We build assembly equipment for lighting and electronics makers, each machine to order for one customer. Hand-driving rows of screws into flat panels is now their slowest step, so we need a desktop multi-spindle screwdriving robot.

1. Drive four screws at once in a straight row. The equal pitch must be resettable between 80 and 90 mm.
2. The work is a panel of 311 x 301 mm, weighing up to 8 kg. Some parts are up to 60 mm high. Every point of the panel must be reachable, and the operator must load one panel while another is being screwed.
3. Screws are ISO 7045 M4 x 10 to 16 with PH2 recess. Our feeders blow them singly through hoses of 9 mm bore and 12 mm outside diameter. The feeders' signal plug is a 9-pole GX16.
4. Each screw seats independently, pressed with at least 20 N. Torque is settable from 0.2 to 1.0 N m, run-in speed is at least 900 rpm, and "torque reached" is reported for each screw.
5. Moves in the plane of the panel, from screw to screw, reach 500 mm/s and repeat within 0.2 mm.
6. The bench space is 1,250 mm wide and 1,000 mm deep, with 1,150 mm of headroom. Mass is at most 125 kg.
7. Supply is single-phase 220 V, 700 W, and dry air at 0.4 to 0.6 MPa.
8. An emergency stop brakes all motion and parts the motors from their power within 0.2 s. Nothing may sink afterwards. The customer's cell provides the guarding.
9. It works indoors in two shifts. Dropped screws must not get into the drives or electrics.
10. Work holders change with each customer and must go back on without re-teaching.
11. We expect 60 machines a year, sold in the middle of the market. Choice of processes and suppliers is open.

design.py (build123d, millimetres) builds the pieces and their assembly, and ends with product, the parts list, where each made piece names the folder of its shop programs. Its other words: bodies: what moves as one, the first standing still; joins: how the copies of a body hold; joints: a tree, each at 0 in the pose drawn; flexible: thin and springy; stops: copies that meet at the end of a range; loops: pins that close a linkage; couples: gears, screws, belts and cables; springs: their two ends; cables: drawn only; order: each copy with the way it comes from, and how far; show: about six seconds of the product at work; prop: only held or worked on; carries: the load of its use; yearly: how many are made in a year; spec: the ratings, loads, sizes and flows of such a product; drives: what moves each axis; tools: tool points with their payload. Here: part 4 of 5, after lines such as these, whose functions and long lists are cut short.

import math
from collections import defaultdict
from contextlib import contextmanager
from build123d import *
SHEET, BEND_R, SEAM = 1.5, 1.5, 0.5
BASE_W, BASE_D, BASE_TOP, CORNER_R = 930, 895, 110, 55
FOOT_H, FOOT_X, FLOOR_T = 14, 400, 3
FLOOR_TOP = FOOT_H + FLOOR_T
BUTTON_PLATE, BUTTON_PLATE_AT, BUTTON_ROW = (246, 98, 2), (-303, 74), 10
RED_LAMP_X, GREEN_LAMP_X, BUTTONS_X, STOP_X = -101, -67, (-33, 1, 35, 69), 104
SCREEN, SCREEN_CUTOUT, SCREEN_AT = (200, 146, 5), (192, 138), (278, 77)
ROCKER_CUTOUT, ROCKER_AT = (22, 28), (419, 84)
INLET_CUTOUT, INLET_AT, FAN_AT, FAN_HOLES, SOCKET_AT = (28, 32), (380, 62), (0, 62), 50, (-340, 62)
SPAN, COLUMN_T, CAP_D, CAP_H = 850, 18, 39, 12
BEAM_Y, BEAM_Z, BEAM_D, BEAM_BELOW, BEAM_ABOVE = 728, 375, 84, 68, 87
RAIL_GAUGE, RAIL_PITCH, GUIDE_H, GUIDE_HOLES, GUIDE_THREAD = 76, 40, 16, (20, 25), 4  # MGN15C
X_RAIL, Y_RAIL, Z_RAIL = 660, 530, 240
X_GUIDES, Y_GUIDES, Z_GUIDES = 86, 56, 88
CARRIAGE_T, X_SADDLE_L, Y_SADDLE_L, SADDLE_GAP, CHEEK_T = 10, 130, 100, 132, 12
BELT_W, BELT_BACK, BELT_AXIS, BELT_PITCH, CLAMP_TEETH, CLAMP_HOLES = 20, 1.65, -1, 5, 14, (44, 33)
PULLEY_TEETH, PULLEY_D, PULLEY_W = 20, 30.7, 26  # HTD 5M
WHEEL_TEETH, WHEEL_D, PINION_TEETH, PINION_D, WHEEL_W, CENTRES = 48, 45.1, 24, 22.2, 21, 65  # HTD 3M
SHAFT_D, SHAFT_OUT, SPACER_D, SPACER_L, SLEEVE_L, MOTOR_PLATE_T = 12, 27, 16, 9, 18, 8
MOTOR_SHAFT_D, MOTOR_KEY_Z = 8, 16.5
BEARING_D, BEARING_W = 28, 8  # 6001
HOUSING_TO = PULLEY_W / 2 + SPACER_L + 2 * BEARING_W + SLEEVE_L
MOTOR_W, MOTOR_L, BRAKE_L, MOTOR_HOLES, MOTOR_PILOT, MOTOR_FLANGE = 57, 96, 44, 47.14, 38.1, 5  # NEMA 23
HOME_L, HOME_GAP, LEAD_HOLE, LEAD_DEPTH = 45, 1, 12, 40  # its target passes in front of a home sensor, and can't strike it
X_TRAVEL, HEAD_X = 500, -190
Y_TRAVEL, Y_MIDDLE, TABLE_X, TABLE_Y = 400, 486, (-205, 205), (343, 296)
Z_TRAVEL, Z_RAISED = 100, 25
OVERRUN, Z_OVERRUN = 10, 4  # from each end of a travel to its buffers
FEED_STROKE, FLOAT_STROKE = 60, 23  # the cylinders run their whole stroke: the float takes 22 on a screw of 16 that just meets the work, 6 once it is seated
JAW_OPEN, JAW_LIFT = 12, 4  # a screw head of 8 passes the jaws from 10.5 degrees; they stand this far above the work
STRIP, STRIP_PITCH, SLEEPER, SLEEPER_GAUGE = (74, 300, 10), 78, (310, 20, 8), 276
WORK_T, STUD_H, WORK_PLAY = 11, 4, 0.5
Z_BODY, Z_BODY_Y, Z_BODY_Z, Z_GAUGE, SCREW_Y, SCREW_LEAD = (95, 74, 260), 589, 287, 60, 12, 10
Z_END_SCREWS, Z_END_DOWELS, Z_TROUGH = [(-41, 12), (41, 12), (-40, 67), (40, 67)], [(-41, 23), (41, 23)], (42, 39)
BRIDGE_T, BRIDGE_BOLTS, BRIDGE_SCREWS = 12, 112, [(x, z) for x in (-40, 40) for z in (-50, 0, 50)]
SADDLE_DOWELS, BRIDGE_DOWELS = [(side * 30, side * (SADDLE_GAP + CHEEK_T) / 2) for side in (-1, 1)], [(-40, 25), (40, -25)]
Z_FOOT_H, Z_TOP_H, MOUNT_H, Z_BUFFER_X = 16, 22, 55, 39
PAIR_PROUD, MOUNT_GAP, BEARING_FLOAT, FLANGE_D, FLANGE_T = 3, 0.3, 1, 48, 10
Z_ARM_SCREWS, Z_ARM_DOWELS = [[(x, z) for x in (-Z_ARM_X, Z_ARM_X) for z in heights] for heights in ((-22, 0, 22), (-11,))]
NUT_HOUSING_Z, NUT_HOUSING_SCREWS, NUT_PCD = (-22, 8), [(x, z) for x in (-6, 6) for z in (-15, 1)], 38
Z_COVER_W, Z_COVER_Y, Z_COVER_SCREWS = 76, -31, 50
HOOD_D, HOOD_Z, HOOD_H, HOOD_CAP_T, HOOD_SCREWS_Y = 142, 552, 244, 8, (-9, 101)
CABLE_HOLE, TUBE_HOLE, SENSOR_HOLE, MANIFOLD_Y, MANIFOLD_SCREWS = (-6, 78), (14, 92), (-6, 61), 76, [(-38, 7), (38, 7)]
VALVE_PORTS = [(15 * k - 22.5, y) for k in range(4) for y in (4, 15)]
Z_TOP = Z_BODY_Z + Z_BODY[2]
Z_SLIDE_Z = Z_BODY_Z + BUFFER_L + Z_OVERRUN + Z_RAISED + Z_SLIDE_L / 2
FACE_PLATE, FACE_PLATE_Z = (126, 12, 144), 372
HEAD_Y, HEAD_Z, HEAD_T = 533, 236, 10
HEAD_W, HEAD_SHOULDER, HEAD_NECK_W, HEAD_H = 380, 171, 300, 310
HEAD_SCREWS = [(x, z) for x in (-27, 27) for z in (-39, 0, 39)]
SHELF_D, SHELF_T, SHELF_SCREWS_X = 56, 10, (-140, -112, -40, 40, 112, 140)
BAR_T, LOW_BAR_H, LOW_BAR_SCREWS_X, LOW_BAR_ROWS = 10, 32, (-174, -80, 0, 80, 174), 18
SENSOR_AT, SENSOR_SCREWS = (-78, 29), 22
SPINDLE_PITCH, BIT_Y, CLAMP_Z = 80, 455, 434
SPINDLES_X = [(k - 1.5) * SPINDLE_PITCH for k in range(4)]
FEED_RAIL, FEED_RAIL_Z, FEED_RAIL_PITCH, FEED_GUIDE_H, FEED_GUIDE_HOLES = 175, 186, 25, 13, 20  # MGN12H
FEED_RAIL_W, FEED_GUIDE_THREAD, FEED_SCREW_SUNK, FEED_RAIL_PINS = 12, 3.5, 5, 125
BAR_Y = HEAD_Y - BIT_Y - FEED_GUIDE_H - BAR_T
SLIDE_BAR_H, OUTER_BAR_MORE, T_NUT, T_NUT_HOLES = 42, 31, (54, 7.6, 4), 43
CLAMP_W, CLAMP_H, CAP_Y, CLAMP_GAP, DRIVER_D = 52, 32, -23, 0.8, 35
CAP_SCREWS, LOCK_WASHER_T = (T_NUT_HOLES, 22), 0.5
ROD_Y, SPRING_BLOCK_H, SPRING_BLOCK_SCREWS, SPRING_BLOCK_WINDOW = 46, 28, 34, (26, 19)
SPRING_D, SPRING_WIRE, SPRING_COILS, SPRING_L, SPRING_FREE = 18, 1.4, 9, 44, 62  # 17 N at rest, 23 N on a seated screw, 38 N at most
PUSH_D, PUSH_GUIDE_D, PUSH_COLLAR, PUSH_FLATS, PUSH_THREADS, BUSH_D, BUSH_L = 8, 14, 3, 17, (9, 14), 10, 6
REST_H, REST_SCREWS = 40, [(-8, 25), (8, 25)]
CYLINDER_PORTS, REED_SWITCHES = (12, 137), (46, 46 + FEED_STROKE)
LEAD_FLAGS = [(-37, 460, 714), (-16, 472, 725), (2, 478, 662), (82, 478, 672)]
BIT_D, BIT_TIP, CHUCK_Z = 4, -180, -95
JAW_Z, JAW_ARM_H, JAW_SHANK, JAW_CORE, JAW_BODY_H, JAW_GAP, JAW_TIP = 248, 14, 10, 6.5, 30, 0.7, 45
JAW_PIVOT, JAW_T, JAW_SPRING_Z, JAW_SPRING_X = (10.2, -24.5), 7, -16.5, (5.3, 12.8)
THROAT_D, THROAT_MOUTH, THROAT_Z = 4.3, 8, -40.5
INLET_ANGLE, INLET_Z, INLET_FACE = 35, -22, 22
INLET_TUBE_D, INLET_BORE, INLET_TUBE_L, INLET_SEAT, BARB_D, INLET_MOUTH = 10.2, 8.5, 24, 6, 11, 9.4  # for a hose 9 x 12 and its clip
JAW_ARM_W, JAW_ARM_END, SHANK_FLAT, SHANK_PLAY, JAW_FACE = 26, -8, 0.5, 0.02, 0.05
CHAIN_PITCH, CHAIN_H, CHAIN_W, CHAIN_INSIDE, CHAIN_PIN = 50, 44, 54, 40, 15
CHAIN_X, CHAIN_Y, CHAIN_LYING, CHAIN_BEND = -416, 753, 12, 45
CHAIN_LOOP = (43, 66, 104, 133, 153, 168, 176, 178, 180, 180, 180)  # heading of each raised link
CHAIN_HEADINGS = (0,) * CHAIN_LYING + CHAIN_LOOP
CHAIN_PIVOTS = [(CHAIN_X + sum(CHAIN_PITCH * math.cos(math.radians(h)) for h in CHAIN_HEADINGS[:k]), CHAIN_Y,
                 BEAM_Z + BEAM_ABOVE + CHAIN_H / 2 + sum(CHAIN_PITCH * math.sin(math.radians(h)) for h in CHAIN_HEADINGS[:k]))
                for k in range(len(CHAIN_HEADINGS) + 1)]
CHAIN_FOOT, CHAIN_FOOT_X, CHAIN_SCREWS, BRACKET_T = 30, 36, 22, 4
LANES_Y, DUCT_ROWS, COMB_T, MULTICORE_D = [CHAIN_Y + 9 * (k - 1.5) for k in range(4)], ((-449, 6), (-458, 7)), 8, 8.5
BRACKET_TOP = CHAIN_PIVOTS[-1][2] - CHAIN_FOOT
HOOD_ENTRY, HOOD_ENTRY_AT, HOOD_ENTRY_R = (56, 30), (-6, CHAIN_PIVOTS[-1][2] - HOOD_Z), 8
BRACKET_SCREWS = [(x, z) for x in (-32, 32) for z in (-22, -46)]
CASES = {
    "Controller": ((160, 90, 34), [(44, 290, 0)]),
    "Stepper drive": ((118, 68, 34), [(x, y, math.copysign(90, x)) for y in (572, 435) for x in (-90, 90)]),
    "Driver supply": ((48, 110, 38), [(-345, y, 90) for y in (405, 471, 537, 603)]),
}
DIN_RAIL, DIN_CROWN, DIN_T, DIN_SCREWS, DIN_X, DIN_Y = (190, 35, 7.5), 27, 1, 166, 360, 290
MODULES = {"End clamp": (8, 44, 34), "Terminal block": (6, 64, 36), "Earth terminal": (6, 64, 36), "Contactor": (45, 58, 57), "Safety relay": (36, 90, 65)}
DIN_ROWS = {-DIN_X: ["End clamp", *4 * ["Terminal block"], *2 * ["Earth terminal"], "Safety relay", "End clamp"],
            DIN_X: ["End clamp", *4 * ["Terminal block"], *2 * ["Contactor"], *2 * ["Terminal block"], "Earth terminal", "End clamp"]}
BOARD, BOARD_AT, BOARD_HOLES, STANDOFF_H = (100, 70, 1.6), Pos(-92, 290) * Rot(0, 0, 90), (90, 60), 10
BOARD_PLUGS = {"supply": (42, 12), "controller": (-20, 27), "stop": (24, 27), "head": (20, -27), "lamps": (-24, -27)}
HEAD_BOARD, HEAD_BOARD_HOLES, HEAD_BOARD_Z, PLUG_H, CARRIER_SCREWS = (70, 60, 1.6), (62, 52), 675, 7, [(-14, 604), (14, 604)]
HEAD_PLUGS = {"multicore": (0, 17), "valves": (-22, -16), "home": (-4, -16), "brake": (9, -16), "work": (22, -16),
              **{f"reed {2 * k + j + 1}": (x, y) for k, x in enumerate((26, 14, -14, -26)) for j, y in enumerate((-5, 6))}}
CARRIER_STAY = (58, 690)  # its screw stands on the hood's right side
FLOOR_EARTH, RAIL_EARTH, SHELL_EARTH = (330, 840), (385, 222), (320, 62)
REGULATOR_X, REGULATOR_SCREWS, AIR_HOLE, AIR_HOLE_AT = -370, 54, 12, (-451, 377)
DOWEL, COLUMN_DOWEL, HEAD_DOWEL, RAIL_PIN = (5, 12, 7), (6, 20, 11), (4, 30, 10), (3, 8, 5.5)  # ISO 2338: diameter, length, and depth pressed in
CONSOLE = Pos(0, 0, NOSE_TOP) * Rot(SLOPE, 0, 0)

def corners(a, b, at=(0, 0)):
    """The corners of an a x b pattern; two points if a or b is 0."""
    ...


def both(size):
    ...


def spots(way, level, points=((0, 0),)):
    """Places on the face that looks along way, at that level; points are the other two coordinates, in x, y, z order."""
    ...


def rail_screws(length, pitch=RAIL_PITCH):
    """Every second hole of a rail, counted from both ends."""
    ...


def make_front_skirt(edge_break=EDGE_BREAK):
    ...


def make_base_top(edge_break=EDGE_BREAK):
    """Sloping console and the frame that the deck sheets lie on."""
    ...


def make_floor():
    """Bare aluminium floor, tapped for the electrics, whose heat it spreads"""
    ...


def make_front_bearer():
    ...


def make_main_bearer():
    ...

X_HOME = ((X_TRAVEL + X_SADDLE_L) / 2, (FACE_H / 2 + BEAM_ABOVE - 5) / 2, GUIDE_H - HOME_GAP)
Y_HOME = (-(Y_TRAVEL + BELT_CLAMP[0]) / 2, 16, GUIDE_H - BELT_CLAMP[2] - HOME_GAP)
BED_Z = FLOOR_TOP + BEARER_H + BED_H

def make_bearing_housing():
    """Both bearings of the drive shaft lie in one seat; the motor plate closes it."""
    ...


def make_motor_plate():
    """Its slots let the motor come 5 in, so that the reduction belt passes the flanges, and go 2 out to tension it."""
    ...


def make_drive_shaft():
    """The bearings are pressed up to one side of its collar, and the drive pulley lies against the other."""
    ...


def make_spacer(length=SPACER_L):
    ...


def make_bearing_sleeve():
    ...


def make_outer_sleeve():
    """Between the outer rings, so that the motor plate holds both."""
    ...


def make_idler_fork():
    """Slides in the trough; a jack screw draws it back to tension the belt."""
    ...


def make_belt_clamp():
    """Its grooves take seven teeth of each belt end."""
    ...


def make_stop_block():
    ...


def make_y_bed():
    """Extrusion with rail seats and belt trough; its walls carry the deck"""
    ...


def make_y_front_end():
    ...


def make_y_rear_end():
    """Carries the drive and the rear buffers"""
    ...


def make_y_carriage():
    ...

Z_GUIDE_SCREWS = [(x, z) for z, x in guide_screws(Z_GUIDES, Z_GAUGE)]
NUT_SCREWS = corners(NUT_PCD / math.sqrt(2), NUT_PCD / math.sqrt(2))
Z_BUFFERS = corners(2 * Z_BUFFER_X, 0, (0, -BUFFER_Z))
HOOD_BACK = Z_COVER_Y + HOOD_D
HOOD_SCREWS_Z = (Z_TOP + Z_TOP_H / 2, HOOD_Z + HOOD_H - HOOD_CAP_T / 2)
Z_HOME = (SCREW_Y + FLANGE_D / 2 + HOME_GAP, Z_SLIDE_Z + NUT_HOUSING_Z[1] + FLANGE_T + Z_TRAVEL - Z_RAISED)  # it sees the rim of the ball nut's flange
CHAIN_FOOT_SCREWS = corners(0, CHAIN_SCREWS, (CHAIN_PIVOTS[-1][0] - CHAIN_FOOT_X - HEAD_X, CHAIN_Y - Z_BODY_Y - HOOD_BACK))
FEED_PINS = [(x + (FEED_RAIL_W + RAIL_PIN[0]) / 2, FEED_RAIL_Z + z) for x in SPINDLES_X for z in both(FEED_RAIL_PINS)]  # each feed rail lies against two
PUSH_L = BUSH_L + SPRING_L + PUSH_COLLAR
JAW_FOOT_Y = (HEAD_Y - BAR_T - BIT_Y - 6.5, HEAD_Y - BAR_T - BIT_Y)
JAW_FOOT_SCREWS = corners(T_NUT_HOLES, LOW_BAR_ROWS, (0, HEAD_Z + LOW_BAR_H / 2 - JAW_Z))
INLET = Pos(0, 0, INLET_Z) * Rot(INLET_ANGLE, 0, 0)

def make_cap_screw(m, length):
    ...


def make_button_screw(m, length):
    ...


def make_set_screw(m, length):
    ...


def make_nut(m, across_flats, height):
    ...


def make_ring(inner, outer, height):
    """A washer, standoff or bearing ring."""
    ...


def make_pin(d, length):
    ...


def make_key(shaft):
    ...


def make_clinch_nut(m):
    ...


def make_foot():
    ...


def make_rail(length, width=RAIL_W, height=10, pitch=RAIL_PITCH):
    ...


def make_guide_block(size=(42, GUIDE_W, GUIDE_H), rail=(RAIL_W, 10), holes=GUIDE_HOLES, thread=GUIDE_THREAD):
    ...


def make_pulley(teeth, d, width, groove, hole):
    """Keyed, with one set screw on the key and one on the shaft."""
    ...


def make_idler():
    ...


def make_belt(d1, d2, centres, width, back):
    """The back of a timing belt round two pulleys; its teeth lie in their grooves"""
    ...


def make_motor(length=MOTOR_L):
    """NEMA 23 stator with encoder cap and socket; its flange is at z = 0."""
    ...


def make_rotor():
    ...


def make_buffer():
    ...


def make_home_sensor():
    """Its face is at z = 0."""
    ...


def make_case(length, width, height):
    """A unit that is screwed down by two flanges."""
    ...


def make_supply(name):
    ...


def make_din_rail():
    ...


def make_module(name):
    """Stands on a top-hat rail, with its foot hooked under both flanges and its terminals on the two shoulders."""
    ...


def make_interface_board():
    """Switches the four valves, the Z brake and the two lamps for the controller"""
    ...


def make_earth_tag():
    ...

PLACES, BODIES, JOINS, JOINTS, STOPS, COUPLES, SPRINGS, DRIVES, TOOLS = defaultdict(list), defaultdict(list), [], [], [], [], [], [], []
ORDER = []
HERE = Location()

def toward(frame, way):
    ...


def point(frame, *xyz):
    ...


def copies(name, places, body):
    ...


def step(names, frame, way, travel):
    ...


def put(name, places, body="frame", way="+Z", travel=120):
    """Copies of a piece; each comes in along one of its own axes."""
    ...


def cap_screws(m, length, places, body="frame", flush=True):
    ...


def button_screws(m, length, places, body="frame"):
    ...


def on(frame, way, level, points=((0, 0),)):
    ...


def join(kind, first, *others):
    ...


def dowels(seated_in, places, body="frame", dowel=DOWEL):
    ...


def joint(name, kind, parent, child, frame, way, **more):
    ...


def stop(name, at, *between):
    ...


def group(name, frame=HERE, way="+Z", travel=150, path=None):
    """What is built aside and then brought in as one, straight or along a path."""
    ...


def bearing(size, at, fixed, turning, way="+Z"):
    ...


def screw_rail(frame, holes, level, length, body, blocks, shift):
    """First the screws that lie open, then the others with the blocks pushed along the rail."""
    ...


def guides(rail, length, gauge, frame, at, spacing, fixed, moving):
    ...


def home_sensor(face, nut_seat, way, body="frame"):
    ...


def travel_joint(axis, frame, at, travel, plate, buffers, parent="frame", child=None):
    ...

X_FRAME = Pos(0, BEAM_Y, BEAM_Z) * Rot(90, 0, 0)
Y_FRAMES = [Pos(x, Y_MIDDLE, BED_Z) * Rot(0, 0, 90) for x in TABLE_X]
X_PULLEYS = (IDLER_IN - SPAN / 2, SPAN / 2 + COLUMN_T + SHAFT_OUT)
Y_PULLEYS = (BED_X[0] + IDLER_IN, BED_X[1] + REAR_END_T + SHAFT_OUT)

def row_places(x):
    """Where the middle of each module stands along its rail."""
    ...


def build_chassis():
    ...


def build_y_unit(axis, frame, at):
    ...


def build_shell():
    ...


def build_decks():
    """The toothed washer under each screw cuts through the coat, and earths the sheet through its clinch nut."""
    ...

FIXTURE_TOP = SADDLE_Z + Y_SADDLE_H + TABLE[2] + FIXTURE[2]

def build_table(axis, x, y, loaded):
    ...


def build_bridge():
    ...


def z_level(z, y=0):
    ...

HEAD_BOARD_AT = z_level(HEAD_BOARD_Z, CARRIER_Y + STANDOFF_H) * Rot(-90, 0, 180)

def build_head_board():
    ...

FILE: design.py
def build_z_unit():
    foot_at, top_at, slide_at = z_level(Z_BODY_Z), z_level(Z_TOP), z_level(Z_SLIDE_Z, -GUIDE_H)
    rails, nut_at, bridge_at = z_level(Z_BODY_Z + Z_BODY[2] / 2) * Rot(90, 0, 90), z_level(Z_SLIDE_Z + NUT_HOUSING_Z[1], SCREW_Y), z_level(BEAM_Z, Z_BODY[1])
    mount_at, raised = z_level(Z_TOP + Z_TOP_H, SCREW_Y), Z_RAISED - Z_TRAVEL / 2
    dowels("X saddle-1", on(bridge_at, "-Y", BRIDGE_T, SADDLE_DOWELS), "x")
    with group("z unit", way="-Y", travel=200):
        body = put("Z body", foot_at, "x")
        dowels(body, on(foot_at, "-Z", 0, Z_END_DOWELS) + on(top_at, "+Z", 0, Z_END_DOWELS) + on(bridge_at, "+Y", 0, BRIDGE_DOWELS), "x")
        home_sensor(on(z_level(Z_HOME[1]), "-Y", Z_HOME[0]), on(z_level(Z_HOME[1]), "+Y", Z_BODY[1]), "-Z", "x")
        put("Bridge plate", bridge_at, "x", "+Y")
        cap_screws(5, 16, on(bridge_at, "+Y", BRIDGE_T, BRIDGE_SCREWS), "x")
        guides("Z rail", Z_RAIL, Z_GAUGE, rails, raised, Z_GUIDES, "x", "head")
        with group("ball screw", way="-Y"):
            screw, nut = copies("Ball screw", z_level(Z_BODY_Z, SCREW_Y), "z screw") + copies("Ball nut", nut_at, "head")
            step([screw, nut], HERE, "+Z", 0)
            put("Nut housing", z_level(Z_SLIDE_Z, SCREW_Y), "head", "-Z", 150)
            cap_screws(5, 20, on(nut_at, "+Z", FLANGE_T, NUT_SCREWS), "head", flush=False)
            low = bearing(6000, z_level(Z_BODY_Z - BEARING_W, SCREW_Y), "x", "z screw", "-Z")
        slide = put("Z slide", slide_at, "head", "-Y")
        cap_screws(3, 10, on(slide_at, "-Y", -CARRIAGE_T, Z_GUIDE_SCREWS), "head")
        cap_screws(4, 12, on(slide_at, "-Y", -CARRIAGE_T, NUT_HOUSING_SCREWS), "head")
        with group("z foot", way="-Z"):
            put("Z foot", foot_at, "x")
            low_buffers = put("Buffer", on(foot_at, "+Z", 0, Z_BUFFERS), "x")
        cap_screws(5, 20, on(foot_at, "-Z", -Z_FOOT_H, Z_END_SCREWS), "x")
        with group("z top"):
            put("Z top", top_at, "x")
            high_buffers = put("Buffer", on(top_at, "-Z", 0, Z_BUFFERS), "x")
        cap_screws(5, 25, on(top_at, "+Z", Z_TOP_H, Z_END_SCREWS), "x")
        pair = [bearing(7001, mount_at * Pos(0, 0, PAIR_PROUD - k * BEARING_W), "x", "z screw") for k in (2, 1)]  # back to back: the nut preloads them
        join("press", screw, low[1], pair[0][1], pair[1][1])  # k5, drawn at the nominal size
        put("Bearing nut", mount_at * Pos(0, 0, PAIR_PROUD), "z screw")
        put("Z motor mount", mount_at, "x")
        coupling = put("Coupling", mount_at * Pos(0, 0, 15), "z screw")
        motor_at = mount_at * Pos(0, 0, MOUNT_H) * Rot(180, 0, 0)
        motor = copies("Brake motor", motor_at, "x") + copies("Brake motor rotor", motor_at, "z screw")
        step(motor, HERE, "+Z", 100)
        join("clamp", coupling, screw, motor[1])
        cap_screws(4, 70, on(mount_at, "+Z", MOUNT_H + MOTOR_FLANGE, corners(MOTOR_HOLES, MOTOR_HOLES)), "x", flush=False)
        build_head_board()
        put("Valve manifold", z_level(Z_TOP + Z_TOP_H, MANIFOLD_Y), "x", "+Y")
        cap_screws(4, 16, on(z_level(Z_TOP + Z_TOP_H, MANIFOLD_Y), "+Z", 8, MANIFOLD_SCREWS), "x", flush=False)
    cap_screws(6, 16, on(bridge_at, "-Y", 0, corners(BRIDGE_BOLTS, SADDLE_GAP + CHEEK_T)), "x")
    with group("hood", way="+Y", travel=200):
        halves = [put(name, z_level(HOOD_Z), "x", "+X") for name in ("Left hood half", "Right hood half")]
        join("weld", *halves)
        nuts = put("Clinch nut M4", on(z_level(BRACKET_TOP), "-Y", HOOD_BACK - SHEET, BRACKET_SCREWS), "x", travel=160)
        join("press", halves[0], *nuts[:2])
        join("press", halves[1], *nuts[2:])
        put("Hood grommet", z_level(HOOD_Z + HOOD_ENTRY_AT[1], HOOD_BACK) * Pos(HOOD_ENTRY_AT[0], 0), "x", "+Y", 20)
    put("Hood cap", z_level(HOOD_Z + HOOD_H - HOOD_CAP_T), "x")
    for way, x in zip(("-X", "+X"), both(Z_BODY[0] + 2 * SHEET)):
        button_screws(3, 8, on(z_level(0), way, x, [(y, z) for y in HOOD_SCREWS_Y for z in HOOD_SCREWS_Z]), "x")
    button_screws(3, 5, on(z_level(0), "+X", Z_BODY[0] / 2 + SHEET, [CARRIER_STAY]), "x")
    put("Hood front", z_level(Z_TOP, Z_COVER_Y + SHEET), "x", "-Y")
    button_screws(3, 8, on(z_level(HOOD_SCREWS_Z[1]), "-Y", Z_COVER_Y + SHEET, corners(Z_COVER_SCREWS, 0)), "x")
    put("Z cover", z_level(Z_BODY_Z - Z_FOOT_H, Z_COVER_Y), "x", "-Y")
    button_screws(3, 8, on(z_level(0), "-Y", Z_COVER_Y, [(x, z) for x in both(Z_COVER_SCREWS) for z in (Z_BODY_Z - Z_FOOT_H / 2, HOOD_SCREWS_Z[0])]), "x")
    put("Chain bracket", z_level(BRACKET_TOP, HOOD_BACK), "x", "+Y")
    button_screws(4, 8, on(z_level(BRACKET_TOP, HOOD_BACK), "+Y", BRACKET_T, BRACKET_SCREWS), "x")
    dowels(slide, on(Pos(HEAD_X, HEAD_Y + HEAD_T + FACE_PLATE[1], Z_SLIDE_Z), "-Y", 0, Z_ARM_DOWELS), "head", HEAD_DOWEL)
    face_at = Pos(HEAD_X, HEAD_Y + HEAD_T, FACE_PLATE_Z)
    put("Face plate", face_at, "head", "-Y")
    cap_screws(4, 16, on(face_at * Pos(0, 0, Z_SLIDE_Z - FACE_PLATE_Z), "-Y", 0, Z_ARM_SCREWS), "head")
    travel_joint("z", rails, raised, Z_TRAVEL + 2 * Z_OVERRUN, slide, (low_buffers[0], high_buffers[0]), "x", "head")
    joint("z screw", "hinge", "x", "z screw", mount_at * Pos(0, 0, PAIR_PROUD - BEARING_W), "+Z")
    COUPLES.append({"follows": "z screw", "drive": "z", "ratio": -360 / SCREW_LEAD, "between": [screw, nut], "unit": True})
    DRIVES.append({"joint": "z", "by": motor, "rated": 450, "peak": 1100, "speed": 200, "brake": True})  # 0.8 N m at 1200 rpm, 2 N m at rest


def cylinder_place(x):
    """The ports of the two left cylinders look left, the others right."""
    return Pos(HEAD_X + x, BIT_Y + ROD_Y, HEAD_Z + HEAD_H + SHELF_T) * Rot(0, 0, 180 * (x < 0))


def valve_places(x):
    """The lower elbow leans forward, so that its tube passes the upper one."""
    return [cylinder_place(x) * Pos(9.5, 0, z) * Rot(90 + math.copysign(lean, x), 90, 0) for z, lean in zip(CYLINDER_PORTS, (8, 0))]


def build_feed_rail(n, x):
    at, station = Pos(HEAD_X + x, HEAD_Y, HEAD_Z + FEED_RAIL_Z) * Rot(90, 0, 90), CLAMP_Z - HEAD_Z - FEED_RAIL_Z
    rail, guide = copies("Feed rail", at, "head") + copies("Feed guide block", at * Pos(station, 0), f"slide {n}")
    step([rail, guide], at, "+Z", 60)
    screw_rail(at, rail_screws(FEED_RAIL, FEED_RAIL_PITCH), 3.5, 10, "head", {guide: station}, -FEED_RAIL_PITCH)

def build_slide(n, x):
    at, slide, rod = Pos(HEAD_X + x, BIT_Y, CLAMP_Z), f"slide {n}", f"rod {n}"
    block_at = at * Pos(0, 0, SLIDE_BAR_H / 2)
    push_at = block_at * Pos(0, ROD_Y, SPRING_BLOCK_H - BUSH_L)
    put("Thin nut M6", push_at * Pos(0, 0, PUSH_L), rod, "-Z", 40)
    push_rod = put("Push rod", push_at, rod, "-Z")
    spring = put("Feed spring", push_at * Pos(0, 0, BUSH_L), rod, "-Z")
    with group(slide, way="-Z"):
        put("Outer slide bar" if abs(x) > SPINDLE_PITCH else "Inner slide bar", at * Pos(0, BAR_Y) * Rot(0, 180 * (x < -SPINDLE_PITCH), 0), slide)
        put("Nut strip", at * Pos(0, BAR_Y + BAR_T - T_NUT[2] - 0.5) * Rot(90, 0, 0), slide, "-Z", 30)
        spring_block = put("Spring block", block_at, slide)
        join("press", spring_block, put("Rod bush", push_at, slide))
        cap_screws(4, 30, on(block_at, "+Z", SPRING_BLOCK_H, corners(SPRING_BLOCK_SCREWS, 0, (0, BAR_Y + BAR_T / 2))), slide)
    washer = put("Large washer M4", on(push_at, "-Z", 0), rod)
    put("Button screw M4x8", on(push_at, "-Z", -1), rod)
    joint(f"feed {n}", "slide", "head", rod, cylinder_place(x), "-Z", range=[0, FEED_STROKE])
    joint(f"float {n}", "slide", rod, slide, push_at * Pos(0, 0, BUSH_L / 2), "+Z", range=[0, FLOAT_STROKE])
    stop(f"float {n}", 0, spring_block, washer)
    stop(f"float {n}", FLOAT_STROKE, spring_block, push_rod)
    SPRINGS.append({"copy": spring, "from": [slide, point(push_at, 0, 0, BUSH_L)], "to": [rod, point(push_at, 0, 0, BUSH_L + SPRING_L)]})


def build_cylinder(n, x):
    at, rod = cylinder_place(x), f"rod {n}"
    unit = copies("Cylinder", at, "head") + copies("Piston", at, rod)
    step(unit + copies("Reed switch", [Pos(point(at, 0, 0, z)) for z in REED_SWITCHES], "head"), HERE, "+Z", 60)
    put("Nose nut", on(at, "-Z", -SHELF_T), "head", travel=40)
    put("Flow valve", valve_places(x), "head", travel=15)
    for end in (0, FEED_STROKE):
        stop(f"feed {n}", end, *unit[::-1])
    DRIVES.append({"joint": f"feed {n}", "by": unit, "rated": 86, "peak": 100, "speed": 200})  # pull and push at 0.5 MPa


def build_jaws(n, at):
    with group(f"jaws {n}", way="-Y", travel=60):
        body = put("Jaw body", at, "head")
        join("glue", body, put("Inlet tube", at * INLET * Pos(0, 0, INLET_FACE - INLET_SEAT), "head", travel=30))  # retaining compound
        for side, turn in (("right", 0), ("left", 180)):
            name, half = f"{side} jaw {n}", at * Rot(0, 0, turn)
            pivot = half * Pos(JAW_PIVOT[0], 0, JAW_PIVOT[1])
            spring = put("Jaw spring", on(half, "+X", JAW_SPRING_X[0], [(0, JAW_SPRING_Z)]), "head", travel=30)
            jaw = put("Jaw", half, name, "+X", 30)
            join("press", body, put("Jaw pin", on(pivot, "+Y", -7), "head", travel=30))
            joint(name, "hinge", "head", name, pivot, "-Y", range=[0, JAW_OPEN])
            for end in (0, JAW_OPEN):
                stop(name, end, jaw, body)
            SPRINGS.append({"copy": spring, "from": ["head", point(half, JAW_SPRING_X[0], 0, JAW_SPRING_Z)], "to": [name, point(half, JAW_SPRING_X[1], 0, JAW_SPRING_Z)]})
        put("Jaw bracket", at, "head", travel=60)
        put("Set screw M4x8", on(at, "+X", JAW_SHANK / 2 - SHANK_FLAT + 8, [(0, JAW_ARM_H / 2)]), "head", travel=30)
    cap_screws(4, 16, on(at, "-Y", JAW_FOOT_Y[0], JAW_FOOT_SCREWS), "head", flush=False)


def build_spindle(n, x):
    at, slide, spindle = Pos(HEAD_X + x, BIT_Y, CLAMP_Z), f"slide {n}", f"spindle {n}"
    cap_screws(3, 8, on(at, "-Y", BAR_Y + FEED_SCREW_SUNK, corners(FEED_GUIDE_HOLES, FEED_GUIDE_HOLES)), slide, flush=False)
    with group(f"clamp {n}", way="-Y"):
        clamp = put("Driver clamp", at, slide)
        put("Nose rest", at * Pos(0, 0, -CLAMP_H / 2), slide, "-Z")
        cap_screws(4, 45, on(at, "-Z", -CLAMP_H / 2 - REST_H, REST_SCREWS), slide)
    put("Lock washer", on(at, "-Y", 0, corners(T_NUT_HOLES, 0)), slide)
    cap_screws(4, 65, on(at, "-Y", -LOCK_WASHER_T, corners(T_NUT_HOLES, 0)), slide, flush=False)
    with group(f"driver {n}", path=[[0, 0, 20], [0, -120, 0]]):  # lowered, with its bit into the guide, until it stands on the nose rest
        shell, chuck = copies("Driver shell", at, slide) + copies("Driver spindle", at, spindle)
        step([shell, chuck, *copies("Driver nose", at, slide), *copies("Driver lever", at, slide), *copies("Driver reverse switch", at * Pos(0, 0, 110), slide),
              *copies("Driver power switch", at * Pos(0, 0, 140), slide)], HERE, "-Y", 80)
        bit = put("Bit", at, spindle, "-Z", 40)
        join("snap", chuck, bit)  # a ball under the chuck's sprung sleeve locks in the bit's groove
    join("clamp", shell, clamp, put("Clamp cap", at, slide, "-Y"))
    cap_screws(3, 25, on(at, "-Y", CAP_Y, corners(*CAP_SCREWS)), slide)
    joint(spindle, "hinge", slide, spindle, at * Pos(0, 0, -60), "-Z")
    DRIVES.append({"joint": spindle, "by": [shell, chuck], "rated": 1.2, "peak": 1.2, "speed": 6000})
    TOOLS.append({"on": bit, "at": point(at, 0, 0, BIT_TIP), "payload_kg": 0.005})


def build_head():
    at = Pos(HEAD_X, HEAD_Y, HEAD_Z)
    bar_at, holder_at = at * Pos(0, -BAR_T, LOW_BAR_H / 2), at * Pos(SENSOR_AT[0], HEAD_T, SENSOR_AT[1])
    with group("head", way="-Y", travel=200):
        dowels(put("Head plate", at, "head"), on(at, "-Y", 0, FEED_PINS), "head", RAIL_PIN)
        with group("lower bar", way="-Y"):
            put("Lower bar", bar_at, "head")
            put("Nut strip", [bar_at * Pos(x, BAR_T - T_NUT[2] - 0.5, z) * Rot(90, 0, 0) for x in SPINDLES_X for z in both(LOW_BAR_ROWS)], "head", "-Z", 30)
            for n, x in enumerate(SPINDLES_X, 1):
                build_jaws(n, Pos(HEAD_X + x, BIT_Y, JAW_Z))
        cap_screws(4, 12, on(bar_at, "-Y", 0, [(x, 0) for x in LOW_BAR_SCREWS_X]), "head")
        put("Sensor holder", holder_at, "head", "+Y")
        cap_screws(4, 30, on(holder_at, "+Y", 28, corners(SENSOR_SCREWS, 0)), "head")
        put("Work sensor", holder_at * Pos(0, 16, -7), "head", "-Z", 60)
    cap_screws(5, 14, on(at, "-Y", 0, [(x, FACE_PLATE_Z - HEAD_Z + z) for x, z in HEAD_SCREWS]), "head")
    for n, x in enumerate(SPINDLES_X, 1):
        build_feed_rail(n, x)
    with group("feeds", way="-Y"):
        put("Cylinder shelf", at * Pos(0, 0, HEAD_H), "head")
        for n, x in enumerate(SPINDLES_X, 1):
            build_cylinder(n, x)
        for n, x in enumerate(SPINDLES_X, 1):
            build_slide(n, x)
    cap_screws(4, 16, on(at, "+Z", HEAD_H + SHELF_T, [(x, HEAD_T / 2) for x in SHELF_SCREWS_X]), "head")
    for n, x in enumerate(SPINDLES_X, 1):
        build_spindle(n, x)
    ORDER.append({"put": copies("Lead flag", [Pos(HEAD_X + x, y, z) for x, y, z in LEAD_FLAGS], "head"), "in_place": "wound"})


CHAIN_BODIES = ["frame"] * CHAIN_LYING + [f"link {k + 1}" for k in range(len(CHAIN_LOOP))] + ["x"]
CHAIN_PLACES = [Pos(*p) * Rot(0, -h, 0) for p, h in zip(CHAIN_PIVOTS, (*CHAIN_HEADINGS, 180))]


def chain_bends(headings):
    return [b - a for a, b in zip((0, *headings), headings)]


def build_chain():
    put("Chain anchor", CHAIN_PLACES[0])
    cap_screws(4, 12, spots("+Z", BEAM_Z + BEAM_ABOVE + 4, corners(0, CHAIN_SCREWS, (-SPAN / 2 - COLUMN_T / 2, CHAIN_Y))), flush=False)
    for at, body in zip(CHAIN_PLACES, CHAIN_BODIES):
        put("Chain end" if body == "x" else "Chain link", at, body, "+X", CHAIN_PITCH)
        put("Chain pin", on(at, "-Y", -CHAIN_INSIDE / 2) + on(at, "+Y", CHAIN_INSIDE / 2), body, travel=10)
    cap_screws(4, 12, on(z_level(BRACKET_TOP, HOOD_BACK), "+Z", CHAIN_FOOT - CHAIN_H / 2, CHAIN_FOOT_SCREWS), "x", flush=False)
    for k, bend in enumerate(chain_bends(CHAIN_LOOP), CHAIN_LYING):
        joint(CHAIN_BODIES[k], "hinge", CHAIN_BODIES[k - 1], CHAIN_BODIES[k], CHAIN_PLACES[k], "-Y", range=[-bend, CHAIN_BEND - bend], limp=True)


build_chassis()
for axis_name, y_frame, table_y in zip(("y1", "y2"), Y_FRAMES, TABLE_Y):
    build_y_unit(axis_name, y_frame, table_y - Y_MIDDLE)
build_shell()
build_bridge()
build_decks()
for axis_name, table_x, table_y in zip(("y1", "y2"), TABLE_X, TABLE_Y):
    build_table(axis_name, table_x, table_y, loaded=axis_name == "y1")
build_z_unit()
build_head()
build_chain()


# ---------------------------------------------------------------- cables and air lines
def rounded(d, *way):
    """Points and directions along a way of corners, each bent to three diameters or to its own radius.

    A name sets the body; after "x to head" the next bend begins on the one and ends on the other."""
    bodies, stations, through = ["frame"], [], []
    for item in way:
        if isinstance(item, str):
            bodies = item.split(" to ")
        else:
            stations.append((bodies, Vector(*item[:3]), item[3] if len(item) > 3 else 3.1 * d))
            bodies = bodies[-1:]
    legs = [b[1] - a[1] for a, b in zip(stations, stations[1:])]
    for k, (bodies, p, radius) in enumerate(stations):
        before, after = legs[max(k - 1, 0)], legs[min(k, len(legs) - 1)]
        reach = radius * math.tan(math.radians(before.get_angle(after)) / 2)
        for body, leg, side in ((bodies[0], before, -1), (bodies[-1], after, 1))[:1 + (reach > 0.5)]:
            through.append([body, [round(c, 1) for c in p + leg.normalized() * side * reach], [round(c, 3) for c in leg.normalized()]])
    return through


def cable(d, finish, *way):
    return {"d": d, "finish": finish, "through": rounded(d, *way)}


def chain_cable(d, finish, row, lane, before, inside, after=()):
    """Up the left column, along the drag chain in one of its eight lanes, and into the hood as far as y = inside."""
    y, lift, duct = LANES_Y[lane], 9 * row - 4.5, DUCT_ROWS[row][0]
    x, z = HEAD_X - 36 - 5 * lane, CHAIN_PIVOTS[-1][2] - lift
    rise = rounded(d, *before, (duct, y, before[-1][2] + 8 * row * (3 - lane)), (duct, y, CHAIN_PIVOTS[0][2] + lift), (CHAIN_X, y, CHAIN_PIVOTS[0][2] + lift))
    links = [[body, point(at, CHAIN_PITCH / 2, y - CHAIN_Y, lift), toward(at, "+X")] for at, body in zip(CHAIN_PLACES, CHAIN_BODIES)]
    hood = rounded(d, "x", (CHAIN_PIVOTS[-1][0] - CHAIN_PITCH / 2, y, z), (x, y, z), (HEAD_X - 4 * lane, inside, z), *after)
    return {"d": d, "finish": finish, "through": rise + links[CHAIN_LYING - 1:] + hood}


def arch(bundle, across=0, outward=0):
    """A place in one of the three bundles that arch from the hood's cap to the head."""
    (x, y, z), rear, front, mouth = bundle
    return ["x", (x + across, y + outward, z), "x to head", (rear[0] + across, rear[1] + outward, rear[2] + outward, rear[3] + outward),
            (front[0] + across, front[1] - 0.45 * outward, front[2] + outward, front[3]), (mouth[0] + across, mouth[1] - 0.75 * outward, mouth[2] + 0.65 * outward)]


HOOD_TOP = HOOD_Z + HOOD_H
CABLE_BUNDLE = [(HEAD_X + CABLE_HOLE[0], Z_BODY_Y + CABLE_HOLE[1], HOOD_TOP), (HEAD_X, 667, 930, 105), (HEAD_X + 20, 497, 930, 90), (HEAD_X + 9, 445, 870)]
TUBE_BUNDLE = [(HEAD_X + TUBE_HOLE[0], Z_BODY_Y + TUBE_HOLE[1], HOOD_TOP), (HEAD_X + 16, 681, 910, 105), (HEAD_X + 28, 520, 910, 90), (HEAD_X + 20, 470, 852)]
SENSOR_BUNDLE = [(HEAD_X + SENSOR_HOLE[0], Z_BODY_Y + SENSOR_HOLE[1], HOOD_TOP), (HEAD_X - 2, 650, 912, 90), (HEAD_X + 10, 506, 912, 80), (HEAD_X - 6, 444, 842, 40)]
SLEEVE_END = (HEAD_X - 9, 431, 792)
# Each driver's lead: the bend and the end of its black sleeve, and two corners on the way to the bundle.
DRIVER_LEADS = [(675, (-113, 410, 745), (-109, 386, 782), (-30, 412, 838)), (678, (-50, 394, 722), (-54, 368, 741), (-36, 385, 815)),
                (678, (-5, 396, 725), (-20, 376, 741), (-14, 396, 820)), (672, (60, 394, 711), (28, 362, 732), (12, 392, 815))]
BLACK, GREY, CLEAR = "black rubber", "#8b8e8c plastic", "#e4e6e2 plastic"
RED, GREEN, YELLOW = "red plastic", "green plastic", "yellow plastic"
BUTTONS_AT = CONSOLE * Pos(BUTTON_PLATE_AT[0], BUTTON_PLATE_AT[1] + BUTTON_ROW, BUTTON_PLATE[2])
LOW = FLOOR_TOP + 10  # height of the terminals; leads cross under the Y beds at this level
MANIFOLD_AT = z_level(Z_TOP + Z_TOP_H, MANIFOLD_Y)
VALVE_SOCKET = point(MANIFOLD_AT, 38, -12, 22)
PLUGS = {name: point(HEAD_BOARD_AT, *at, HEAD_BOARD[2] + PLUG_H) for name, at in HEAD_PLUGS.items()}
Z_SOCKET = Z_TOP + Z_TOP_H + MOUNT_H + MOTOR_L + BRAKE_L + 4


def from_plug(name, up_to):
    """Out of a socket of the head board, and up or down behind it."""
    x, y, z = PLUGS[name]
    return "x", (x, y, z), (x, y + 13, z), (x, y + 13, up_to)


def sensor_lead(d, plug, *way):
    """From the head board through the black sleeve to the head."""
    return cable(d, GREY, *from_plug(plug, 725), (*SENSOR_BUNDLE[0][:2], 775), *arch(SENSOR_BUNDLE), SLEEVE_END, *way)


def cable_tie(wrap, station, along):
    body, at, way = wrap["through"][station]
    return cable(wrap["d"] + 2, "white plastic", body, *[tuple(Vector(*at) + Vector(*way) * (along + run)) for run in (0, 3)])


def head_cables():
    cables = [cable(22, finish, *arch(bundle)) for bundle, finish in ((CABLE_BUNDLE, "#a9acaa plastic"), (TUBE_BUNDLE, CLEAR))]
    cables += [cable_tie(cables[0], *place) for place in ((1, 0), (-2, 0), (-1, -4))]
    cables.append(cable(12, BLACK, *arch(SENSOR_BUNDLE), SLEEVE_END))
    for k, (x, (bend, *corner)) in enumerate(zip(SPINDLES_X, DRIVER_LEADS)):
        end, first, second = [(HEAD_X + a, b, c) for a, b, c in corner]
        sleeve = [f"slide {k + 1}", (HEAD_X + x, BIT_Y, bend, 70), (HEAD_X + x, BIT_Y, CLAMP_Z + 176)]
        bundle, supply_y = arch(CABLE_BUNDLE, 3.6 - 7.2 * (k < 2), 3.6 - 7.2 * (k % 2)), CASES["Driver supply"][1][k][1]
        cables.append(cable(13, BLACK, sleeve[0], end, *sleeve[1:]))
        cables.append(chain_cable(7, GREY, 1, 3 - k, [(-408, supply_y, LOW), (-457, supply_y, LOW)], bundle[1][1],
                                  [(*bundle[1][:2], 765), *bundle, (*second, 60), sleeve[0], (*first, 40), *sleeve[1:]]))
        for j, valve in enumerate(valve_places(x)):
            turn = math.radians(45 * (2 * k + j))
            port, bundle = point(MANIFOLD_AT, *VALVE_PORTS[2 * k + j], 52), arch(TUBE_BUNDLE, -6.5 * math.cos(turn), 6.5 * math.sin(turn))
            cables.append(cable(4, CLEAR, "x", port, (*port[:2], 650), (*bundle[1][:2], 765), *bundle, (HEAD_X + 16 + x / 8, 452, 828, 25),
                                (*point(valve, 0, 135 - 75 * j, 14), 60), point(valve, 0, 22, 14)))
        for j, z in enumerate(REED_SWITCHES):
            a, b, c = HEAD_X + x, BIT_Y + ROD_Y - 13, point(cylinder_place(x), 0, 0, z)[2] + 12
            flag = [(HEAD_X + LEAD_FLAGS[k][0] + math.copysign(19, x) * side, *LEAD_FLAGS[k][1:]) for side in (-1, 1)]
            way = [(HEAD_X - 9 + x / 16, 436, 735, 20), (a, b - 3, 714)] if j else [(HEAD_X - 9 + x / 40, 432, 750, 20), *flag, (a, b - 6, flag[0][2] - 14)]
            cables.append(sensor_lead(2.5, f"reed {2 * k + j + 1}", *way, (a, b - 6 + 3 * j, c + 12), (a, b, c)))
    x, y = HEAD_X + SENSOR_AT[0], HEAD_Y + HEAD_T + 16
    cables.append(sensor_lead(3, "work", (HEAD_X - 11, 436, 750, 20), (HEAD_X - 20, 530, 720, 40), (HEAD_X - 54, 550, 640, 60), (HEAD_X - 54, 550, 480, 60), (x, y, 420, 60),
                              (x, y, HEAD_Z + SENSOR_AT[1] + 12)))
    y, motor_y = Z_BODY_Y + HOOD_BACK - 7, Z_BODY_Y + SCREW_Y
    cables.append(cable(3, BLACK, *from_plug("home", 643), (HEAD_X, y, 625), (HEAD_X, y, Z_HOME[1]), (HEAD_X, Z_BODY_Y + Z_HOME[0] + HOME_L, Z_HOME[1])))
    cables.append(cable(3, BLACK, *from_plug("brake", 715), (HEAD_X - 24, 645, Z_SOCKET), (HEAD_X - 24, motor_y, Z_SOCKET), (HEAD_X - 10, motor_y, Z_SOCKET)))
    cables.append(cable(4, GREY, *from_plug("valves", 635), (*VALVE_SOCKET[:2], 615), VALVE_SOCKET))
    return cables


def bridge_cables():
    air, x_motor = point(MANIFOLD_AT, -38, -12, 22), (X_PULLEYS[1] + CENTRES - 10, BEAM_Y - BELT_AXIS, BEAM_Z - HOUSING_TO + MOTOR_L + 4)
    home, lead_y = point(X_FRAME, *X_HOME[:2], X_HOME[2] - HOME_L), BEAM_Y + LEAD_DEPTH
    return [
        *[chain_cable(6, BLACK, 0, 1 + k, [(48, 440 - 20 * k, LOW), (8 - 8 * k, 440 - 20 * k, LOW), (8 - 8 * k, 651, LOW), (-449, 651, LOW)], 672,
                      [(HEAD_X + 4 - 8 * k, 672, Z_SOCKET), (HEAD_X + 4 - 8 * k, Z_BODY_Y + SCREW_Y + 7, Z_SOCKET)]) for k in range(2)],  # Z motor; Z encoder
        chain_cable(MULTICORE_D, GREY, 0, 0, [(-30, 343, LOW), (-30, 638, LOW), (-449, 638, LOW)], PLUGS["multicore"][1]),  # 18 cores to the head board
        chain_cable(6, "blue plastic", 0, 3, [(REGULATOR_X - 34, BEAM_Y + BEAM_D + 24, BEAM_Z), (AIR_HOLE_AT[0] - 8, BEAM_Y + BEAM_D + 24, BEAM_Z)], air[1], [(*air[:2], 625), air]),  # air
        cable(6, BLACK, x_motor, (453, *x_motor[1:]), (453, 769, x_motor[2]), (453, 769, LOW), (453, 648, LOW), (24, 648, LOW), (24, 600, LOW), (48, 600, LOW)),  # X motor
        cable(3, GREY, home, (home[0], lead_y, home[2]), (447.5, lead_y, home[2]), (447.5, lead_y, 33), (447.5, 654, 33), (28, 654, 33), (28, 343, 33)),  # X home
    ]


def from_the_front(x):
    """Over the front bearer to a terminal of the controller."""
    return (x, 160, 44), (x, 208, 44), (x, 226, LOW), (x, 237, LOW)


def from_the_rear(x, z):
    """Between the stepper drives to a terminal of the controller."""
    return (x, 660, z), (x, 385, z), (x, 360, LOW), (x, 343, LOW)


def terminal(x, side, z, out=0, name="Terminal block"):
    """A terminal in the front (-1) or rear (1) face of a module, or a point that far out from it."""
    return x, DIN_Y + side * (MODULES[name][1] / 2 + out), z


def link(d, finish, side, z, start, end):
    """A loop between two modules of one rail; each end is (x, name)."""
    (a, first), (b, second), y = start, end, DIN_Y + side * 50
    return cable(d, finish, terminal(a, side, z, name=first), (a, y, z), (b, y, z), terminal(b, side, z, name=second))


def power_cables():
    rocker = [(point(CONSOLE, ROCKER_AT[0] + x, ROCKER_AT[1], -28), point(CONSOLE, ROCKER_AT[0] + x, ROCKER_AT[1], -48)) for x in (7, -5)]
    _, *bus, second, first, live, neutral, earth, _ = row_places(DIN_X)
    outlets, mains, inlet_y, supply_y = row_places(-DIN_X)[1:-2], (live + neutral) / 2, BASE_D - 26, 399.5
    return [
        cable(6, BLACK, (INLET_AT[0] + 6, inlet_y, 70), (386, 835, 70), (343, 770, 72), (343, 670, 72), (445, 380, 66), (445, 230, 66), (426, 150, 46), *rocker[0][::-1]),  # inlet to switch
        cable(3, GREEN, (376, inlet_y, 54), (376, FLOOR_EARTH[1], 54), (376, FLOOR_EARTH[1], 20), (FLOOR_EARTH[0] + 16, FLOOR_EARTH[1], 20)),  # floor's earth
        cable(3, GREEN, *[(x, y, SHELL_EARTH[1]) for x, y in (
            (372, inlet_y), (372, 850), (352, 850), (352, BASE_D - 4), (SHELL_EARTH[0] + 16, BASE_D - 4))]),  # shell's earth
        cable(3, GREEN, (RAIL_EARTH[0] + 16, RAIL_EARTH[1], 20), (earth, RAIL_EARTH[1], 20), terminal(earth, -1, 30, 12), terminal(earth, -1, 30)),  # earth terminal
        cable(6, BLACK, *rocker[1], (mains, 150, 46), terminal(mains, -1, 46)),  # switch to the mains terminals
        cable(6, BLACK, terminal(neutral, 1, 31), (neutral, supply_y, 31)),  # to the 48 V supply
        cable(6, BLACK, terminal(neutral, 1, 46), terminal(neutral, 1, 46, 25), (neutral, 390, 74), (330, 660, 74), (330, 790, 74), (330, 790, LOW), (142.5, 790, LOW)),  # to the 24 V supply
        cable(5, RED, (first - 5, supply_y, 31), terminal(first - 5, 1, 31, name="Contactor")),  # 48 V through both contactors to its terminals
        link(5, RED, -1, 60, (first - 5, "Contactor"), (second - 5, "Contactor")),
        link(5, RED, 1, 46, (second - 5, "Contactor"), (bus[1], "Terminal block")),
        *[cable(4, RED, terminal(bus[k], 1, 27), terminal(bus[k], 1, 27, 15), (284 + 6 * k, 385, 21), (284 + 6 * k, 658, 21), (x / 3, 658, 21), (x / 3, y + 45, 21),
                (math.copysign(48, x), y + 45, 21)) for k, (x, y, _) in enumerate(CASES["Stepper drive"][1])],  # and on to the drives
        link(5, BLACK, -1, 33, (neutral, "Terminal block"), (first - 2, "Contactor")),  # the drivers' mains through both contactors to the left rail
        link(5, BLACK, 1, 60, (first + 5, "Contactor"), (second + 5, "Contactor")),
        cable(5, BLACK, terminal(second, -1, 30, name="Contactor"), (second, 245, 30), (second, 211, 21), (outlets[2], 211, 21), (outlets[2], 245, 30), terminal(outlets[2], -1, 30)),
        *[cable(5, BLACK, terminal(outlets[1 + k], 1, 30), terminal(outlets[1 + k], 1, 30, 6), (outlets[1 + k], 368 - 6 * k, 22), (-260 + 6 * k, 368 - 6 * k, 22), (-260 + 6 * k, y, 22),
                (-282, y, 22)) for k, (_, y, _) in enumerate(CASES["Driver supply"][1])],  # and on to the driver supplies
    ]


def stop_cables():
    relay = row_places(-DIN_X)[-2]
    contactors = [x for x, name in zip(row_places(DIN_X), DIN_ROWS[DIN_X]) if name == "Contactor"]
    guard = point(BOARD_AT, *BOARD_PLUGS["stop"], FOOT_H + STANDOFF_H + BOARD[2])
    return [
        cable(4, YELLOW, point(BUTTONS_AT, STOP_X, 0, -38), point(BUTTONS_AT, STOP_X, 0, -62), (relay, 110, 33), (relay, 160, 44), terminal(relay, -1, 44, name="Safety relay")),  # both channels
        *[cable(4, YELLOW, terminal(relay + 12 - 6 * k, 1, 32, name="Safety relay"), (relay + 12 - 6 * k, 354 + 5 * k, 32), (x + 14, 354 + 5 * k, 32),
                terminal(x + 14, 1, 32, name="Contactor")) for k, x in enumerate(contactors)],  # each contactor's coil and mirror contact
        cable(4, YELLOW, terminal(relay - 6, 1, LOW, name="Safety relay"), (relay - 6, 366, LOW), (guard[0], 366, LOW), (guard[0], 366, 56), (*guard[:2], 56), guard),  # to the board
        cable(4, YELLOW, terminal(relay + 10, -1, 30, name="Safety relay"), (relay + 10, 220, 22), (30, 220, 22), (30, 237, 22)),  # 24 V, reset, and the stop signal to the controller
    ]


def base_cables():
    motor_y, motor_z, motor_x = Y_MIDDLE + Y_PULLEYS[1] + CENTRES, BED_Z + BELT_AXIS, HOUSING_TO - MOTOR_L - 8
    screen, homes = point(CONSOLE, SCREEN_AT[0] - SCREEN_CUTOUT[0] / 2 + 0.5, 98, -18), [point(frame, *Y_HOME[:2], Y_HOME[2] - HOME_L) for frame in Y_FRAMES]
    supply, signals, _, head, lamps = [point(BOARD_AT, x, y, FOOT_H + STANDOFF_H + BOARD[2]) for x, y in BOARD_PLUGS.values()]
    drives, driver_supplies = list(enumerate(CASES["Stepper drive"][1])), list(enumerate(CASES["Driver supply"][1]))
    return [
        *[cable(3, GREY, (40 + 6 * k, 343, 32), (40 + 6 * k, 371, 32), (-260 + 6 * k, 371, 32), (-260 + 6 * k, y + 12, 32), (-282, y + 12, 32))
          for k, (_, y, _) in driver_supplies],  # each driver's start and torque-reached signals
        *[cable(4, GREY, (x / (6 - k // 2 * 3), 343, 33), (x / (6 - k // 2 * 3), y - 40, 33), (math.copysign(48, x), y - 40, 33))
          for k, (x, y, _) in drives],  # step, direction and alarm
        cable(6, BLACK, (TABLE_X[0] + motor_x, motor_y, motor_z), (-280, motor_y, motor_z), (-280, motor_y, 24), (-70, motor_y, 24), (-70, 815, 24), (-70, 778, 44),
              (-16, 650, 44), (-16, 610, LOW), (-16, 440, LOW), (-48, 440, LOW)),  # Y1 motor
        cable(6, BLACK, (TABLE_X[1] + motor_x, motor_y, motor_z), (110, motor_y, motor_z), (60, 770, motor_z), (-8, 660, 44), (-8, 610, LOW), (-8, 575, LOW), (-48, 575, LOW)),  # Y2 motor
        *[cable(3, BLACK, (x, y, z), (x, y, 19), (x, 226, 19), (70 + 8 * k, 226, 21), (70 + 8 * k, 237, 21)) for k, (x, y, z) in enumerate(homes)],  # Y home
        cable(4, RED, (-32.5, 840, LOW), (-50, 840, LOW), (-50, 805, LOW), (-50, 778, 50), *from_the_rear(0, 50)),  # 24 V to the controller
        cable(4, RED, (-32.5, 850, LOW), (-58, 850, LOW), (-58, 805, LOW), (-58, 778, 50), (-24, 660, 50), (-24, 360, 50), (supply[0], 360, 50), (*supply[:2], 50),
              supply),  # 24 V to the board
        cable(4, GREY, signals, (*signals[:2], 58), (signals[0], 215, 58), (-29, 215, 58), (-29, 215, LOW), (-29, 237, LOW)),  # controller to the board
        cable(4, GREY, head, (*head[:2], 44), (head[0], 358, 44), (-30, 358, LOW), (-30, 343, LOW)),  # board to the terminals of the head's multicore
        cable(5, GREY, screen, (60, *screen[1:]), *from_the_front(60)),  # touchscreen
        *[cable(3, GREY, point(BUTTONS_AT, x, 0, -26), point(BUTTONS_AT, x, 0, -44), (BUTTON_PLATE_AT[0] + x, 124, 48), (lamps[0], 124, 48), (*lamps[:2], 48), lamps)
          for x in (RED_LAMP_X, GREEN_LAMP_X)],  # lamps
        *[cable(3, GREY, point(BUTTONS_AT, x, 0, -30), point(BUTTONS_AT, x, 0, -52), (BUTTON_PLATE_AT[0] + x, 144 - 4 * k, 42), (-20 + 6 * k, 144 - 4 * k, 42), *from_the_front(-20 + 6 * k))
          for k, x in enumerate(BUTTONS_X)],  # buttons
        cable(3, BLACK, (27, BASE_D - SHEET - 15, 78), (27, 770, 78), *from_the_rear(22, 44)),  # fan
        cable(5, GREY, (SOCKET_AT[0], BASE_D - 14, SOCKET_AT[1]), (SOCKET_AT[0], 860, SOCKET_AT[1]), (SOCKET_AT[0], 825, 23), (-80, 825, 23), (-80, 778, 44),
              *from_the_rear(8, 44)),  # feeders' signals
    ]


# ---------------------------------------------------------------- at work
CHAIN_SHAPES = {100: (9, 34, 68, 105, 134, 155, 169, 175, 178, 179, 180), 200: (3, 10, 34, 68, 104, 134, 156, 169, 177, 180, 180),
                300: (3, 3, 10, 34, 68, 104, 135, 157, 170, 177, 180), 400: (3, 3, 5, 17, 38, 67, 99, 132, 165, 177, 180)}


def traverse(x):
    bends = zip(chain_bends(CHAIN_SHAPES[x]), chain_bends(CHAIN_LOOP))
    return {"x": x, **{f"link {k}": now - drawn for k, (now, drawn) in enumerate(bends, 1) if k not in (1, 7)}}


def all_spindles(**values):
    return {f"{name.replace('_', ' ')} {n + 1}": value for name, value in values.items() for n in range(len(SPINDLES_X))}


def drive_screws(turns):
    """The bit meets the screw, whose head pushes the jaws open; the cylinder ends its stroke, and the spring runs the screw in. The screw is left out"""
    to_screw, to_work = CLAMP_Z + BIT_TIP - JAW_Z - THROAT_Z - 1, CLAMP_Z + BIT_TIP - JAW_Z + JAW_TIP + JAW_LIFT - 1
    return [{"move": all_spindles(feed=to_screw, spindle=360 * (turns - 9)), "seconds": 0.3},
            {"move": all_spindles(feed=FEED_STROKE, float=FEED_STROKE - to_screw - 3, spindle=360 * (turns - 7), left_jaw=11, right_jaw=11), "seconds": 0.2},
            {"move": all_spindles(float=FEED_STROKE - to_work, spindle=360 * turns), "seconds": 0.5},
            {"move": all_spindles(feed=0, float=0, left_jaw=0, right_jaw=0), "seconds": 0.4}]


def down_to(work):
    return {"move": {"z": work + JAW_LIFT - JAW_Z + JAW_TIP}, "seconds": 0.4}


STRIP_TOP = FIXTURE_TOP + SLEEPER[2] + STRIP[2]
SHOW = [{"move": {"z": 45}, "seconds": 0.4}, {"move": {"y1": 180}, "seconds": 0.6}, down_to(STRIP_TOP + WORK_T + STUD_H), *drive_screws(10),
        {"move": {"z": 45}, "seconds": 0.4},
        *[{"move": {**traverse(x), "y1": 180 - 0.55 * x, "y2": 0.6 * x}, "seconds": 0.3, "steady": True} for x in CHAIN_SHAPES],
        down_to(STRIP_TOP), *drive_screws(20)]


def placed(name, piece):
    return [at * piece for at in PLACES[name]]


if __name__ == "__main__":
    assembly = Compound(children=[
        *placed("Floor", make_floor()),  # Floor
        *placed("Standoff", make_ring(3, 4.2, STANDOFF_H)),  # Standoff
        *placed("Front bearer", make_front_bearer()),  # Front bearer
        *placed("Main bearer", make_main_bearer()),  # Main bearer
        *placed("Dowel 5x12", make_pin(*DOWEL[:2])),  # Dowel 5x12
        *placed("Dowel 6x20", make_pin(*COLUMN_DOWEL[:2])),  # Dowel 6x20
        *placed("Button screw M4x10", make_button_screw(4, 10)),  # Button screw M4x10
        *placed("Foot", make_foot()),  # Foot
        *placed("Motor supply", make_supply("Motor supply")),  # Motor supply
        *placed("Button screw M3x5", make_button_screw(3, 5)),  # Button screw M3x5
        *placed("Logic supply", make_supply("Logic supply")),  # Logic supply
        *placed("DIN rail", make_din_rail()),  # DIN rail
        *placed("End clamp", make_module("End clamp")),  # End clamp
        *placed("Terminal block", make_module("Terminal block")),  # Terminal block
        *placed("Earth terminal", make_module("Earth terminal")),  # Earth terminal
        *placed("Contactor", make_module("Contactor")),  # Contactor
        *placed("Safety relay", make_module("Safety relay")),  # Safety relay
        *placed("Controller", make_case(*CASES["Controller"][0])),  # Controller
        *placed("Stepper drive", make_case(*CASES["Stepper drive"][0])),  # Stepper drive
        *placed("Driver supply", make_case(*CASES["Driver supply"][0])),  # Driver supply
        *placed("Interface board", make_interface_board()),  # Interface board
        *placed("Earth stud", make_pin(4, 10)),  # Earth stud
        *placed("Earth tag", make_earth_tag()),  # Earth tag
        *placed("Toothed washer", make_ring(4.3, 8, 0.5)),  # Toothed washer
        *placed("Button screw M4x6", make_button_screw(4, 6)),  # Button screw M4x6
        *placed("Y bed", make_y_bed()),  # Y bed
        *placed("Stop block", make_stop_block()),  # Stop block
        *placed("Cap screw M4x30", make_cap_screw(4, 30)),  # Cap screw M4x30
        *placed("Home sensor", make_home_sensor()),  # Home sensor
        *placed("Sensor nut", make_nut(8, 13, 4)),  # Sensor nut
        *placed("Buffer", make_buffer()),  # Buffer
        *placed("Y rail", make_rail(Y_RAIL)),  # Y rail
        *placed("Guide block", make_guide_block()),  # Guide block
        *placed("Cap screw M3x12", make_cap_screw(3, 12)),  # Cap screw M3x12
        *placed("Idler fork", make_idler_fork()),  # Idler fork
        *placed("Idler", make_idler()),  # Idler
        *placed("Idler races", make_ring(8, 12.5, PULLEY_W + 2)),  # Idler races
        *placed("Idler pin", make_pin(8, 40)),  # Idler pin
        *placed("Cap screw M6x35", make_cap_screw(6, 35)),  # Cap screw M6x35
        *placed("Y front end", make_y_front_end()),  # Y front end
        *placed("Cap screw M5x20", make_cap_screw(5, 20)),  # Cap screw M5x20
        *placed("Cap screw M5x30", make_cap_screw(5, 30)),  # Cap screw M5x30
        *placed("Y rear end", make_y_rear_end()),  # Y rear end
        *placed("Cap screw M5x16", make_cap_screw(5, 16)),  # Cap screw M5x16
        *placed("Bearing housing", make_bearing_housing()),  # Bearing housing
        *placed("Bearing 6001 outer ring", make_ring(17.2, BEARING_D, BEARING_W)),  # Bearing 6001 outer ring

        *placed("Bearing 6001 inner ring", make_ring(SHAFT_D, 17.1, BEARING_W)),  # Bearing 6001 inner ring
        *placed("Bearing sleeve", make_bearing_sleeve()),  # Bearing sleeve
        *placed("Outer sleeve", make_outer_sleeve()),  # Outer sleeve
        *placed("Drive shaft", make_drive_shaft()),  # Drive shaft
        *placed("Key 4x16", make_key(SHAFT_D)),  # Key 4x16
        *placed("Key 3x12", make_key(MOTOR_SHAFT_D)),  # Key 3x12
        *placed("Motor plate", make_motor_plate()),  # Motor plate
        *placed("Cap screw M4x12", make_cap_screw(4, 12)),  # Cap screw M4x12
        *placed("Spacer", make_spacer()),  # Spacer
        *placed("Drive pulley", make_pulley(PULLEY_TEETH, PULLEY_D, PULLEY_W, 3, SHAFT_D)),  # Drive pulley
        *placed("Reduction wheel", make_pulley(WHEEL_TEETH, WHEEL_D, WHEEL_W, 1.8, SHAFT_D)),  # Reduction wheel
        *placed("Set screw M5x5", make_set_screw(5, 5)),  # Set screw M5x5
        *placed("Set screw M4x4", make_set_screw(4, 4)),  # Set screw M4x4
        *placed("Motor", make_motor()),  # Motor
        *placed("Motor rotor", make_rotor()),  # Motor rotor
        *placed("Cap screw M4x20", make_cap_screw(4, 20)),  # Cap screw M4x20
        *placed("Nut M4", make_nut(4, 7, 3.2)),  # Nut M4
        *placed("Motor pinion", make_pulley(PINION_TEETH, PINION_D, WHEEL_W, 1.8, 8)),  # Motor pinion
        *placed("Reduction belt", make_belt(WHEEL_D, PINION_D, CENTRES, 15, 1.2)),  # Reduction belt
        *placed("Cap screw M5x50", make_cap_screw(5, 50)),  # Cap screw M5x50
        *placed("Belt clamp", make_belt_clamp()),  # Belt clamp
        *placed("Y belt", make_belt(PULLEY_D, PULLEY_D, Y_PULLEYS[1] - Y_PULLEYS[0], BELT_W, BELT_BACK)),  # Y belt
        *placed("Y carriage", make_y_carriage()),  # Y carriage
        *placed("Cap screw M3x10", make_cap_screw(3, 10)),  # Cap screw M3x10
        *placed("Cap screw M5x14", make_cap_screw(5, 14)),  # Cap screw M5x14
        *placed("Base top", make_base_top()),  # Base top
        *placed("Clinch nut M3", make_clinch_nut(3)),  # Clinch nut M3
        *placed("Front skirt", make_front_skirt()),  # Front skirt
